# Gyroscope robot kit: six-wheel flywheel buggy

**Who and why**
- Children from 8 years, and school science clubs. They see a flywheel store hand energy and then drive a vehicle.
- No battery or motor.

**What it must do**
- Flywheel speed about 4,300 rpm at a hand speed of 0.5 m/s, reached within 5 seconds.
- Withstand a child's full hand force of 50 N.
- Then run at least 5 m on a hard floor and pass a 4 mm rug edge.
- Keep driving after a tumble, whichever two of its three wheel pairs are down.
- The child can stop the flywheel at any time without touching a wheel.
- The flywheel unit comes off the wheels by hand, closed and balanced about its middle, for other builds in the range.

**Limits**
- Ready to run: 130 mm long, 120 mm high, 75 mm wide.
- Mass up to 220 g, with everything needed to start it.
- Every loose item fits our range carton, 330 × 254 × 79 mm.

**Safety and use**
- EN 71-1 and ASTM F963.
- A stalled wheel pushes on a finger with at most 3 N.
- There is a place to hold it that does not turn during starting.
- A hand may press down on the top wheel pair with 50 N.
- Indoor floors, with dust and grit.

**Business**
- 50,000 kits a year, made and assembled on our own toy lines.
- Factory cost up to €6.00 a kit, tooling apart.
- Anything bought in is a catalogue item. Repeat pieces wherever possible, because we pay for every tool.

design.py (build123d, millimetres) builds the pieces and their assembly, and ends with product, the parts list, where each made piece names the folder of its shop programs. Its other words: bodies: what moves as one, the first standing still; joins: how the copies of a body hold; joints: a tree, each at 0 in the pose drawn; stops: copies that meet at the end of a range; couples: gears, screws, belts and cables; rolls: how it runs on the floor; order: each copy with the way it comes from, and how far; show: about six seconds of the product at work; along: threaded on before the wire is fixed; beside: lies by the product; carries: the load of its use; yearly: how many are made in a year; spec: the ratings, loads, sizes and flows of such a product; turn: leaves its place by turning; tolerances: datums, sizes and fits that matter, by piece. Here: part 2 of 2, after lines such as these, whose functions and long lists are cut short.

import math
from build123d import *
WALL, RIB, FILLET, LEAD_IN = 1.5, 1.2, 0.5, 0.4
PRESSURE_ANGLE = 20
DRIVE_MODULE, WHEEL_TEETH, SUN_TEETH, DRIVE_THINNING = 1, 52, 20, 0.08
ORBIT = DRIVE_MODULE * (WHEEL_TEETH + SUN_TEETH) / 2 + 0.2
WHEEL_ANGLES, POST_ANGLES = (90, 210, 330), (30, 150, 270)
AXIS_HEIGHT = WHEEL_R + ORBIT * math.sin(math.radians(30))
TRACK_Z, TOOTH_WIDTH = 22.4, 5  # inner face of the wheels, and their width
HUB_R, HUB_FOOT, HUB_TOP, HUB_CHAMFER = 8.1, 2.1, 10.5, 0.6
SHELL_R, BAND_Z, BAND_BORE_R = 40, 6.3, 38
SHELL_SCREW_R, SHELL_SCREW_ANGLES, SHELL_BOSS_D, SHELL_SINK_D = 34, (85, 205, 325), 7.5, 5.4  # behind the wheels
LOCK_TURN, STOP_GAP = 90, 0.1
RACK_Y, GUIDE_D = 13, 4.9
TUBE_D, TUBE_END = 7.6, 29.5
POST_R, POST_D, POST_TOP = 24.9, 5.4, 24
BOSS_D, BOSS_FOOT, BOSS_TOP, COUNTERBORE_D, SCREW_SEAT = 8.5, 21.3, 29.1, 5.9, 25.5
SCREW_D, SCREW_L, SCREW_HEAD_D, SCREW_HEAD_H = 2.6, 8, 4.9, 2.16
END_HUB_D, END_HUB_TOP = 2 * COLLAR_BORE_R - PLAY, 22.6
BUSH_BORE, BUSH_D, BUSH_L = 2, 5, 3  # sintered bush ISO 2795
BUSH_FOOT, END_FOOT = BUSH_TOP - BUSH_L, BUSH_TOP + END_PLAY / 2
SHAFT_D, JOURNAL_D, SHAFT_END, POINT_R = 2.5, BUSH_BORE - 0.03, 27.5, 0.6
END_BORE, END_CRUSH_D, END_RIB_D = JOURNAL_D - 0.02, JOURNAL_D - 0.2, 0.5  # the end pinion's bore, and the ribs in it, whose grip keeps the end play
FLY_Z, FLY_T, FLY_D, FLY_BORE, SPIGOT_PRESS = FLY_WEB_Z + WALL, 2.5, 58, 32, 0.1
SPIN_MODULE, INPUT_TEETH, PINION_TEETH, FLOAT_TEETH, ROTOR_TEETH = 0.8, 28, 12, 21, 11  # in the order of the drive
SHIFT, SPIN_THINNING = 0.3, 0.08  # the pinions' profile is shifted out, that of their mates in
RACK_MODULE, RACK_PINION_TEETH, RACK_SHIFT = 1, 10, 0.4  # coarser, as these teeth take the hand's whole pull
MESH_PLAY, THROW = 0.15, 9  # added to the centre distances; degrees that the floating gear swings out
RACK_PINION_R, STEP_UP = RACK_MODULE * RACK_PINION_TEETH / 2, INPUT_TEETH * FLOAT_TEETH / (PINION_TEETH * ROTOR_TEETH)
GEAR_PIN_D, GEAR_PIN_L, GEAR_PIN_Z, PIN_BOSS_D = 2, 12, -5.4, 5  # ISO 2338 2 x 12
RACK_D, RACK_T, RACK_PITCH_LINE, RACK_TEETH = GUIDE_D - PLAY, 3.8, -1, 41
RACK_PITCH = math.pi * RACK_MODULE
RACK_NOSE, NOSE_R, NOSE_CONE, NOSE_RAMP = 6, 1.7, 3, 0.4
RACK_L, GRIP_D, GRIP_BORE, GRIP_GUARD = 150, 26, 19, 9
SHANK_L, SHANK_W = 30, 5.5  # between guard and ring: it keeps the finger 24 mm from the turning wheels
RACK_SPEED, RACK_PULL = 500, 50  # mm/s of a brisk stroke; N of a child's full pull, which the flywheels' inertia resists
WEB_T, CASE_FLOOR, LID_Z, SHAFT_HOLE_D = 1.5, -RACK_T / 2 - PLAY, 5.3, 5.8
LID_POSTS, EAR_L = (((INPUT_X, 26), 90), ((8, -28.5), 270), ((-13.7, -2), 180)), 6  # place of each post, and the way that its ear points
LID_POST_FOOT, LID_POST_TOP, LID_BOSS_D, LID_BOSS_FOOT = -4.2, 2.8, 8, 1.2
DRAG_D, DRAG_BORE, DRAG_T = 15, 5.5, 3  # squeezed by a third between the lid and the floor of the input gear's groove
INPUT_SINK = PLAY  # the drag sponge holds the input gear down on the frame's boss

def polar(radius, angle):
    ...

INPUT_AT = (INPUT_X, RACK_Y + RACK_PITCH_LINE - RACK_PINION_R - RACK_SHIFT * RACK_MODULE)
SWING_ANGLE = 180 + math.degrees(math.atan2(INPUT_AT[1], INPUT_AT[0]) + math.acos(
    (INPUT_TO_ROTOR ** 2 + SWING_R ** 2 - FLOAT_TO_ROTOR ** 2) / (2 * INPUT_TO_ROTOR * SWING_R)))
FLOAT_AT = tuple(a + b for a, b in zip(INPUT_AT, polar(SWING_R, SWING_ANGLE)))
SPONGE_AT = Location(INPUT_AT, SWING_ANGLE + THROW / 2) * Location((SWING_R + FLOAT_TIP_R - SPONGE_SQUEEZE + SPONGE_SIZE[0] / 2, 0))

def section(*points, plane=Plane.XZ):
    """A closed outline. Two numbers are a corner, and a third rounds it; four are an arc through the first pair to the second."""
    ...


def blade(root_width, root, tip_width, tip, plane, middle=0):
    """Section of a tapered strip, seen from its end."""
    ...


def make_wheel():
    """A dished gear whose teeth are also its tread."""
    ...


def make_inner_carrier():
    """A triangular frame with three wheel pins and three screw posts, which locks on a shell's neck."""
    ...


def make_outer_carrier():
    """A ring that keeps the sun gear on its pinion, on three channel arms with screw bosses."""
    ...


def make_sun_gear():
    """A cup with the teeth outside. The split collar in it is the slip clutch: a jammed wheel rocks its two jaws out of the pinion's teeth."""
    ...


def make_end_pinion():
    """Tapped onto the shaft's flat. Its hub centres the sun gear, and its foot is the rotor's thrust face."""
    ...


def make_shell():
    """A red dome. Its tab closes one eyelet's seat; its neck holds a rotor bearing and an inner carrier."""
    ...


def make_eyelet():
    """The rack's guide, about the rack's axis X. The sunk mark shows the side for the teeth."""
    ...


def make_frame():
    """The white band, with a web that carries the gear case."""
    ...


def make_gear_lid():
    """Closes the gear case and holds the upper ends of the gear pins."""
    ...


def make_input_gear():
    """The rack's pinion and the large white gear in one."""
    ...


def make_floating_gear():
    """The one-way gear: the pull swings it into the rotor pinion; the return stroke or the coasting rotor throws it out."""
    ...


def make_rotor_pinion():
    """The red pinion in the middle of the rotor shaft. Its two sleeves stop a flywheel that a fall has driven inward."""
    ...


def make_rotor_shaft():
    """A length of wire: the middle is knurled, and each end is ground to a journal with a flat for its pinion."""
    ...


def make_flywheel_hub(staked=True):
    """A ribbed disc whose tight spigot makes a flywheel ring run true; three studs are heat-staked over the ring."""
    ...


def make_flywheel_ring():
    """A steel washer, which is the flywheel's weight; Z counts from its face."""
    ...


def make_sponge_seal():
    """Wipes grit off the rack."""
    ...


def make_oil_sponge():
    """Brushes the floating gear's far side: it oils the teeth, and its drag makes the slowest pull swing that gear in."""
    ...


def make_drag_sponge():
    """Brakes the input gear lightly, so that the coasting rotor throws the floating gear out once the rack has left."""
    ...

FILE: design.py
def make_rack():
    """A toothed rod along X, tip at 0, with a ring for a finger. Its flats keep the teeth turned to the pinion."""
    root, tip = RACK_PITCH_LINE + 1.25 * RACK_MODULE, RACK_PITCH_LINE - RACK_MODULE
    flank, gap = math.tan(math.radians(PRESSURE_ANGLE)), RACK_PITCH / 4 + SPIN_THINNING
    mouth, floor = (gap - (y - RACK_PITCH_LINE) * flank for y in (tip - 0.1, root))
    grip_x = RACK_L + SHANK_L + GRIP_D / 2
    with BuildPart() as rack:
        revolve(section((0, 0), (0, NOSE_R), (NOSE_CONE, RACK_D / 2), (RACK_L, RACK_D / 2), (RACK_L, 0), plane=Plane.XY), Axis.X)
        with Locations((0, tip)):
            Box(2 * grip_x, 2 * RACK_D, RACK_T, align=(Align.MIN, Align.MIN, Align.CENTER), mode=Mode.INTERSECT)
        with BuildSketch():
            with Locations(*((RACK_NOSE + k * RACK_PITCH, 0) for k in range(RACK_TEETH))):
                add(section((-mouth, tip - 0.1), (mouth, tip - 0.1), (floor, root, 0.3), (-floor, root, 0.3), plane=Plane.XY))
            # the nose is cut back to the root line, so that it passes over the pinion; a low first tooth then turns that into step
            add(section((0, tip - 0.1), (RACK_NOSE + RACK_PITCH, tip - 0.1), (RACK_NOSE + RACK_PITCH, RACK_PITCH_LINE), (RACK_NOSE, RACK_PITCH_LINE),
                        (RACK_NOSE, root), (NOSE_CONE, root), (0, root + NOSE_RAMP), plane=Plane.XY))
        extrude(amount=RACK_T, both=True, mode=Mode.SUBTRACT)
        # the guard ends the stroke on the eyelet
        with BuildPart() as grip:
            with BuildSketch():
                with Locations((grip_x, 0)):
                    Circle(GRIP_D / 2)
                with Locations((RACK_L, 0)):
                    RectangleRounded(4, GRIP_GUARD, 1.5)
                    Rectangle(SHANK_L + GRIP_D / 2, SHANK_W, align=(Align.MIN, Align.CENTER))
                with Locations((grip_x, 0)):
                    Circle(GRIP_BORE / 2, mode=Mode.SUBTRACT)
            extrude(amount=RACK_T / 2, both=True)
            chamfer(grip.edges().filter_by(Plane.XY), 0.6)
    return rack.part


def make_screw():
    """Pan head with a cross recess; the shank points down from the face that bears."""
    with BuildPart() as screw:
        revolve(section((0, -SCREW_L), (0.25, -SCREW_L), (SCREW_D / 2, 0.8 * SCREW_D - SCREW_L), (SCREW_D / 2, 0), (SCREW_HEAD_D / 2, 0),
                        (SCREW_HEAD_D / 2, 1.25), (2.15, 1.8, 1.65, SCREW_HEAD_H), (0, SCREW_HEAD_H)), Axis.Z)
        for plane in (Plane.XZ, Plane.YZ):
            extrude(blade(3.6, SCREW_HEAD_H, 1, 0.6, plane), 0.3, both=True, mode=Mode.SUBTRACT)
    return screw.part


def make_gear_pin():
    with BuildPart() as pin:
        Cylinder(GEAR_PIN_D / 2, GEAR_PIN_L, align=(Align.CENTER, Align.CENTER, Align.MIN))
        chamfer(pin.edges().filter_by(GeomType.CIRCLE), 0.2)
    return pin.part


def make_bush():
    with BuildPart() as bush:
        Cylinder(BUSH_D / 2, BUSH_L, align=(Align.CENTER, Align.CENTER, Align.MIN))
        Cylinder(BUSH_BORE / 2, 3 * BUSH_L, mode=Mode.SUBTRACT)
        chamfer(bush.edges().filter_by(GeomType.CIRCLE), 0.2)
    return bush.part


def meshed(driver_turn, driver_teeth, direction, teeth):
    """The turn of a gear that lies in that direction from its mate, so that tooth meets gap."""
    return direction + 180 + 180 / teeth - (driver_turn - direction) * driver_teeth / teeth


FLOAT_TURN = meshed(0, ROTOR_TEETH, math.degrees(math.atan2(FLOAT_AT[1], FLOAT_AT[0])), FLOAT_TEETH)
INPUT_TURN = meshed(FLOAT_TURN, PINION_TEETH, SWING_ANGLE - 180, INPUT_TEETH)
NEAR = Location((0, 0, AXIS_HEIGHT), (90, 0, 0))
FAR = NEAR * Rotation(0, 180, 0)
SIDES = (NEAR, FAR)  # the far sun gear and outer carrier are the near ones' twins
CASE = FAR  # the gear case opens to the far side, which puts the rack's pinion next to the rear eyelet
RACK_AT = Location((-32, 70, RACK_T / 2))

if __name__ == "__main__":
    wheel, inner_carrier, outer_carrier, sun_gear = make_wheel(), make_inner_carrier(), make_outer_carrier(), make_sun_gear()
    shell, eyelet, end_pinion, screw = make_shell(), make_eyelet(), make_end_pinion(), make_screw()
    flywheel_hub, flywheel_ring, gear_pin = make_flywheel_hub(), make_flywheel_ring(), make_gear_pin()
    bush, sponge_seal = make_bush(), make_sponge_seal()
    assembly = Compound(children=[
        CASE * make_frame(),  # Frame-1
        CASE * make_gear_lid(),  # Gear lid-1
        *[CASE * Location((*at, LID_POST_TOP + WALL)) * screw for at, _ in LID_POSTS],  # Screw
        CASE * SPONGE_AT * Location((0, 0, CASE_FLOOR)) * make_oil_sponge(),  # Oil sponge-1
        CASE * Location((*INPUT_AT, LID_Z - DRAG_T)) * make_drag_sponge(),  # Drag sponge-1
        *[CASE * Location((*at, GEAR_PIN_Z)) * gear_pin for at in (INPUT_AT, FLOAT_AT)],  # Gear pin
        CASE * Location((*INPUT_AT, -INPUT_SINK), (0, 0, INPUT_TURN)) * make_input_gear(),  # Input gear-1
        CASE * Location(FLOAT_AT, FLOAT_TURN) * make_floating_gear(),  # Floating gear-1
        CASE * make_rotor_shaft(),  # Rotor shaft-1
        CASE * make_rotor_pinion(),  # Rotor pinion-1
        *[side * flywheel_hub for side in SIDES],  # Flywheel hub
        *[side * Location((0, 0, FLY_Z)) * flywheel_ring for side in SIDES],  # Flywheel ring
        *[side * Location((0, RACK_Y, 0)) * eyelet for side in SIDES],  # Eyelet
        *[side * Location((-TUBE_END, RACK_Y, 0), (0, 90, 0)) * sponge_seal for side in SIDES],  # Sponge seal
        *[side * shell for side in SIDES],  # Shell
        *[side * Location((0, 0, BUSH_FOOT)) * bush for side in SIDES],  # Rotor bush
        *[side * Location((*polar(SHELL_SCREW_R, angle), BAND_Z + WALL)) * screw for side in SIDES for angle in SHELL_SCREW_ANGLES],  # Screw
        *[side * end_pinion for side in SIDES],  # End pinion
        *[side * inner_carrier for side in SIDES],  # Inner carrier
        *[side * sun_gear for side in SIDES],  # Sun gear
        *[side * Location((*polar(ORBIT, angle), TRACK_Z)) * wheel for side in SIDES for angle in WHEEL_ANGLES],  # Wheel
        *[side * outer_carrier for side in SIDES],  # Outer carrier
        *[side * Location((*polar(POST_R, angle), SCREW_SEAT)) * screw for side in SIDES for angle in POST_ANGLES],  # Screw
        RACK_AT * make_rack(),  # Rack-1
    ])

WHITE, RED, YELLOW = "#e8e3dc plastic", "#cf2027 plastic", "#f0b400 plastic"
ALONG, OUTWARD = [0, 1, 0], {1: [0, -1, 0], 2: [0, 1, 0]}
PRESS_BAND = [-0.035, 0.035]


def spot(place):
    return list(place.position)


def made(folder, material, finish, **more):
    return {"folder": folder, "material": material, "finish": finish, **more}


def both(*names):
    return [f"{name}-{n}" for name in names for n in OUTWARD]


def hinge(name, on, place, **more):
    return {"name": name, "type": "hinge", "on": on, "moves": name, "at": spot(place), "axis": ALONG, **more}


WHEELS = {f"{side_name} {name} wheel": (3 * s + k + 1, side * Location((*polar(ORBIT, angle), TRACK_Z + HUB_TOP / 2)), s + 1)
          for s, (side_name, side, names) in enumerate((("near", NEAR, ("top", "rear", "front")), ("far", FAR, ("top", "front", "rear"))))
          for k, (name, angle) in enumerate(zip(names, WHEEL_ANGLES))}

product = {
    "name": "Gyroscope toy robot kit, six-wheel flywheel buggy",
    "yearly": 50000,
    "pieces": {
        "Frame": made("frame", "ABS", WHITE),
        "Gear lid": made("gear_lid", "ABS", WHITE),
        "Shell": made("shell", "ABS", RED),
        "Eyelet": made("eyelet", "ABS", YELLOW),
        "Inner carrier": made("inner_carrier", "ABS", YELLOW),
        "Outer carrier": made("outer_carrier", "ABS", YELLOW),
        "Wheel": made("wheel", "ABS", WHITE),
        "Sun gear": made("sun_gear", "acetal (POM)", RED),
        "End pinion": made("end_pinion", "acetal (POM)", "#b9bcc2 plastic"),
        "Input gear": made("input_gear", "acetal (POM)", "white plastic"),
        "Floating gear": made("floating_gear", "PA6", "#2e9e4a plastic"),
        "Rotor pinion": made("rotor_pinion", "acetal (POM)", RED),
        "Rotor shaft": made("rotor_shaft", "bolt steel 23MnB4", "nickel"),
        "Flywheel hub": made("flywheel_hub", "acetal (POM)", "white plastic", set=True),
        "Flywheel ring": made("flywheel_ring", "steel DC01", "zinc steel"),
        "Sponge seal": made("sponge_seal", "foam", "dark grey foam"),
        "Oil sponge": made("oil_sponge", "foam", "dark grey foam"),
        "Drag sponge": made("drag_sponge", "foam", "dark grey foam"),
        "Rack": made("rack", "acetal (POM)", YELLOW),
        "Screw": {"bought": "TAPPING 2.6x8", "finish": "nickel"},
        "Rotor bush": {"bought": "sintered bronze bush 2 x 5 x 3", "material": "sintered bronze SINT-A50, oil-soaked", "finish": "bronze", "grams": 0.33},
        "Gear pin": {"bought": "ISO2338 2x12"},
    },
    # the sun gears go round with the rotor until their clutches slip
    "bodies": {
        "module": ["Frame-1"],
        "input gear": ["Input gear-1"],
        "throw-out": ["Gear pin-2"],
        "floating gear": ["Floating gear-1"],
        "rotor": ["Rotor shaft-1", "Rotor pinion-1", *both("Flywheel hub", "Flywheel ring", "End pinion", "Sun gear")],
        **{name: [f"Wheel-{n}"] for name, (n, _, _) in WHEELS.items()},
    },
    "joins": [
        ["Oil sponge-1", "Frame-1", "glue"],  # self-adhesive, as the seals are; once it is oiled its pen holds it
        ["Drag sponge-1", "Gear lid-1", "glue"],  # self-adhesive, round the pin's boss; the gear's groove shuts it in
        ["Rotor pinion-1", "Rotor shaft-1", "press"],
        *[join for n in OUTWARD for join in (
            [f"Flywheel hub-{n}", "Rotor shaft-1", "press"],  # by a hollow punch, which stops on the shaft's end
            [f"Flywheel hub-{n}", f"Flywheel ring-{n}", "stake"],  # the ring is also tight on the spigot, which only centres it
            [f"End pinion-{n}", "Rotor shaft-1", "press"],
            [f"Rotor bush-{n}", f"Shell-{n}", "press"],
            [f"Sponge seal-{n}", f"Eyelet-{n}", "glue"],
            [f"Inner carrier-{n}", f"Shell-{n}", "snap"])],  # a quarter-turn bayonet, whose latch snaps in
        *[[f"Wheel-{n}", f"Inner carrier-{side}", "snap"] for n, _, side in WHEELS.values()],  # the pin's lips keep it on, and it turns freely
    ],
    "joints": [
        # the return stroke turns the input gear back, and this carries the floating gear along its slots, out of mesh
        hinge("throw-out", "module", CASE * Location(INPUT_AT), range=[0, THROW], holds_by="load"),
        hinge("input gear", "throw-out", CASE * Location(INPUT_AT)),  # its pin is in the frame, on the throw-out's axis
        hinge("floating gear", "throw-out", CASE * Location(FLOAT_AT)),
        hinge("rotor", "module", CASE),
        *[hinge(name, "module", place) for name, (_, place, _) in WHEELS.items()],
    ],
    # the pin meets the ends of the lid's slot as well
    "stops": [{"joint": "throw-out", "at": at, "between": ["Gear pin-2", "Frame-1"]} for at in (0, THROW)],
    "couples": [
        {"follows": "floating gear", "drive": "input gear", "ratio": -INPUT_TEETH / PINION_TEETH, "between": ["Floating gear-1", "Input gear-1"]},
        # this pair meshes only during a pull; thrown out, it lets the rotor coast
        {"follows": "rotor", "drive": "floating gear", "ratio": -FLOAT_TEETH / ROTOR_TEETH, "between": ["Rotor pinion-1", "Floating gear-1"]},
        *[{"follows": name, "drive": "rotor", "ratio": -SUN_TEETH / WHEEL_TEETH, "between": [f"Wheel-{n}", f"Sun gear-{side}"]}
          for name, (n, _, side) in WHEELS.items()],
    ],
    # all four lower wheels drive
    "rolls": {"along": [1, 0, 0], "wheels": [[name, f"Wheel-{n}"] for name, (n, _, _) in WHEELS.items() if "top" not in name], "driven_by": "near rear wheel"},
    "carries": [{"on": ["Wheel-1", "Wheel-4"], "newtons": 50}],  # a hand that presses the buggy down
    "beside": ["Rack-1"],
    "order": [
        {"put": ["Frame-1"]},
        {"put": ["Oil sponge-1", "Gear pin-1"], "from": ALONG, "travel": 15},
        {"put": ["Floating gear-1"], "from": ALONG, "travel": 15},
        {"put": ["Gear pin-2"], "from": ALONG, "travel": 15},
        {"group": "spindle", "steps": [{"put": ["Rotor shaft-1"]}, {"put": ["Rotor pinion-1"], "from": ALONG, "travel": 38}]},
        {"put": ["@spindle"], "from": ALONG, "travel": 36},
        {"put": ["Input gear-1"], "from": ALONG, "travel": 32},
        {"group": "lid", "steps": [{"put": ["Gear lid-1"]}, {"put": ["Drag sponge-1"], "from": OUTWARD[1], "travel": 8}]},
        {"put": ["@lid"], "from": ALONG, "travel": 32},
        {"put": ["Screw-1", "Screw-2", "Screw-3"], "from": ALONG, "travel": 14},
        # the lid's side is closed first, with the shaft standing in a nest; then the module is turned over, with nothing loose in it
        *[step for n, way in reversed(OUTWARD.items()) for step in (
            {"group": f"flywheel {n}", "steps": [{"put": [f"Flywheel ring-{n}"]}, {"put": [f"Flywheel hub-{n}"], "from": OUTWARD[3 - n], "travel": 8}]},
            {"put": [f"@flywheel {n}"], "from": way, "travel": 22},
            {"group": f"rack guide {n}", "steps": [{"put": [f"Eyelet-{n}"]}, {"put": [f"Sponge seal-{n}"], "from": [3 - 2 * n, 0, 0], "travel": 6}]},
            {"put": [f"@rack guide {n}"], "from": way, "travel": 20},
            {"group": f"cover {n}", "steps": [{"put": [f"Shell-{n}"]}, {"put": [f"Rotor bush-{n}"], "from": way, "travel": 6}]},
            {"put": [f"@cover {n}"], "from": way, "travel": 34},
            {"put": [f"Screw-{3 * n + k}" for k in (1, 2, 3)], "from": way, "travel": 18})],
        *[{"put": [f"End pinion-{n}"], "from": way, "travel": 10} for n, way in OUTWARD.items()],
        *[step for n, way in OUTWARD.items() for step in (
            {"put": [f"Inner carrier-{n}"], "turn": {"at": spot(NEAR), "axis": way, "angle": LOCK_TURN}, "from": way, "travel": 16},
            {"put": [f"Sun gear-{n}"], "from": way, "travel": 15},
            {"put": [f"Wheel-{3 * n - k}" for k in range(3)], "from": way, "travel": 14},
            {"put": [f"Outer carrier-{n}"], "from": way, "travel": 14},
            {"put": [f"Screw-{3 * n + k}" for k in (7, 8, 9)], "from": way, "travel": 18})],
        {"put": ["Rack-1"], "from": [0, 0, 1], "travel": 10},
    ],
    "show": [
        {"move": {"throw-out": THROW}, "seconds": 0.4},
        {"move": {"throw-out": 0}, "seconds": 0.4},
        {"move": {"input gear": -360}, "seconds": 5.2},
    ],
    # pressed fits scatter evenly about their size, so that knurl and crush ribs always bite
    "tolerances": {
        "Flywheel hub": {"features": [{"at": [0, 0, FLY_Z], "size": PRESS_BAND},
                                      {"at": [*polar((FLY_BORE + SPIGOT_PRESS) / 2, 90), FLY_Z + 1], "size": [-SPIGOT_PRESS, SPIGOT_PRESS]}]},
        "Rotor pinion": {"features": [{"at": [0, 0, 0], "size": PRESS_BAND}]},
        "End pinion": {"features": [{"at": [0, -END_BORE / 2, (END_HUB_TOP + SHAFT_END) / 2], "size": PRESS_BAND}]},
    },
    "spec": {
        "grams": 190,
        "use": "toy",
        "rpm": round(RACK_SPEED / (RACK_PITCH * RACK_PINION_TEETH) * 60 * STEP_UP, -2),
        "loads": [{"joint": "input gear", "newton_metres": round(RACK_PULL * RACK_PINION_R / 1000, 2)}],
    },
}
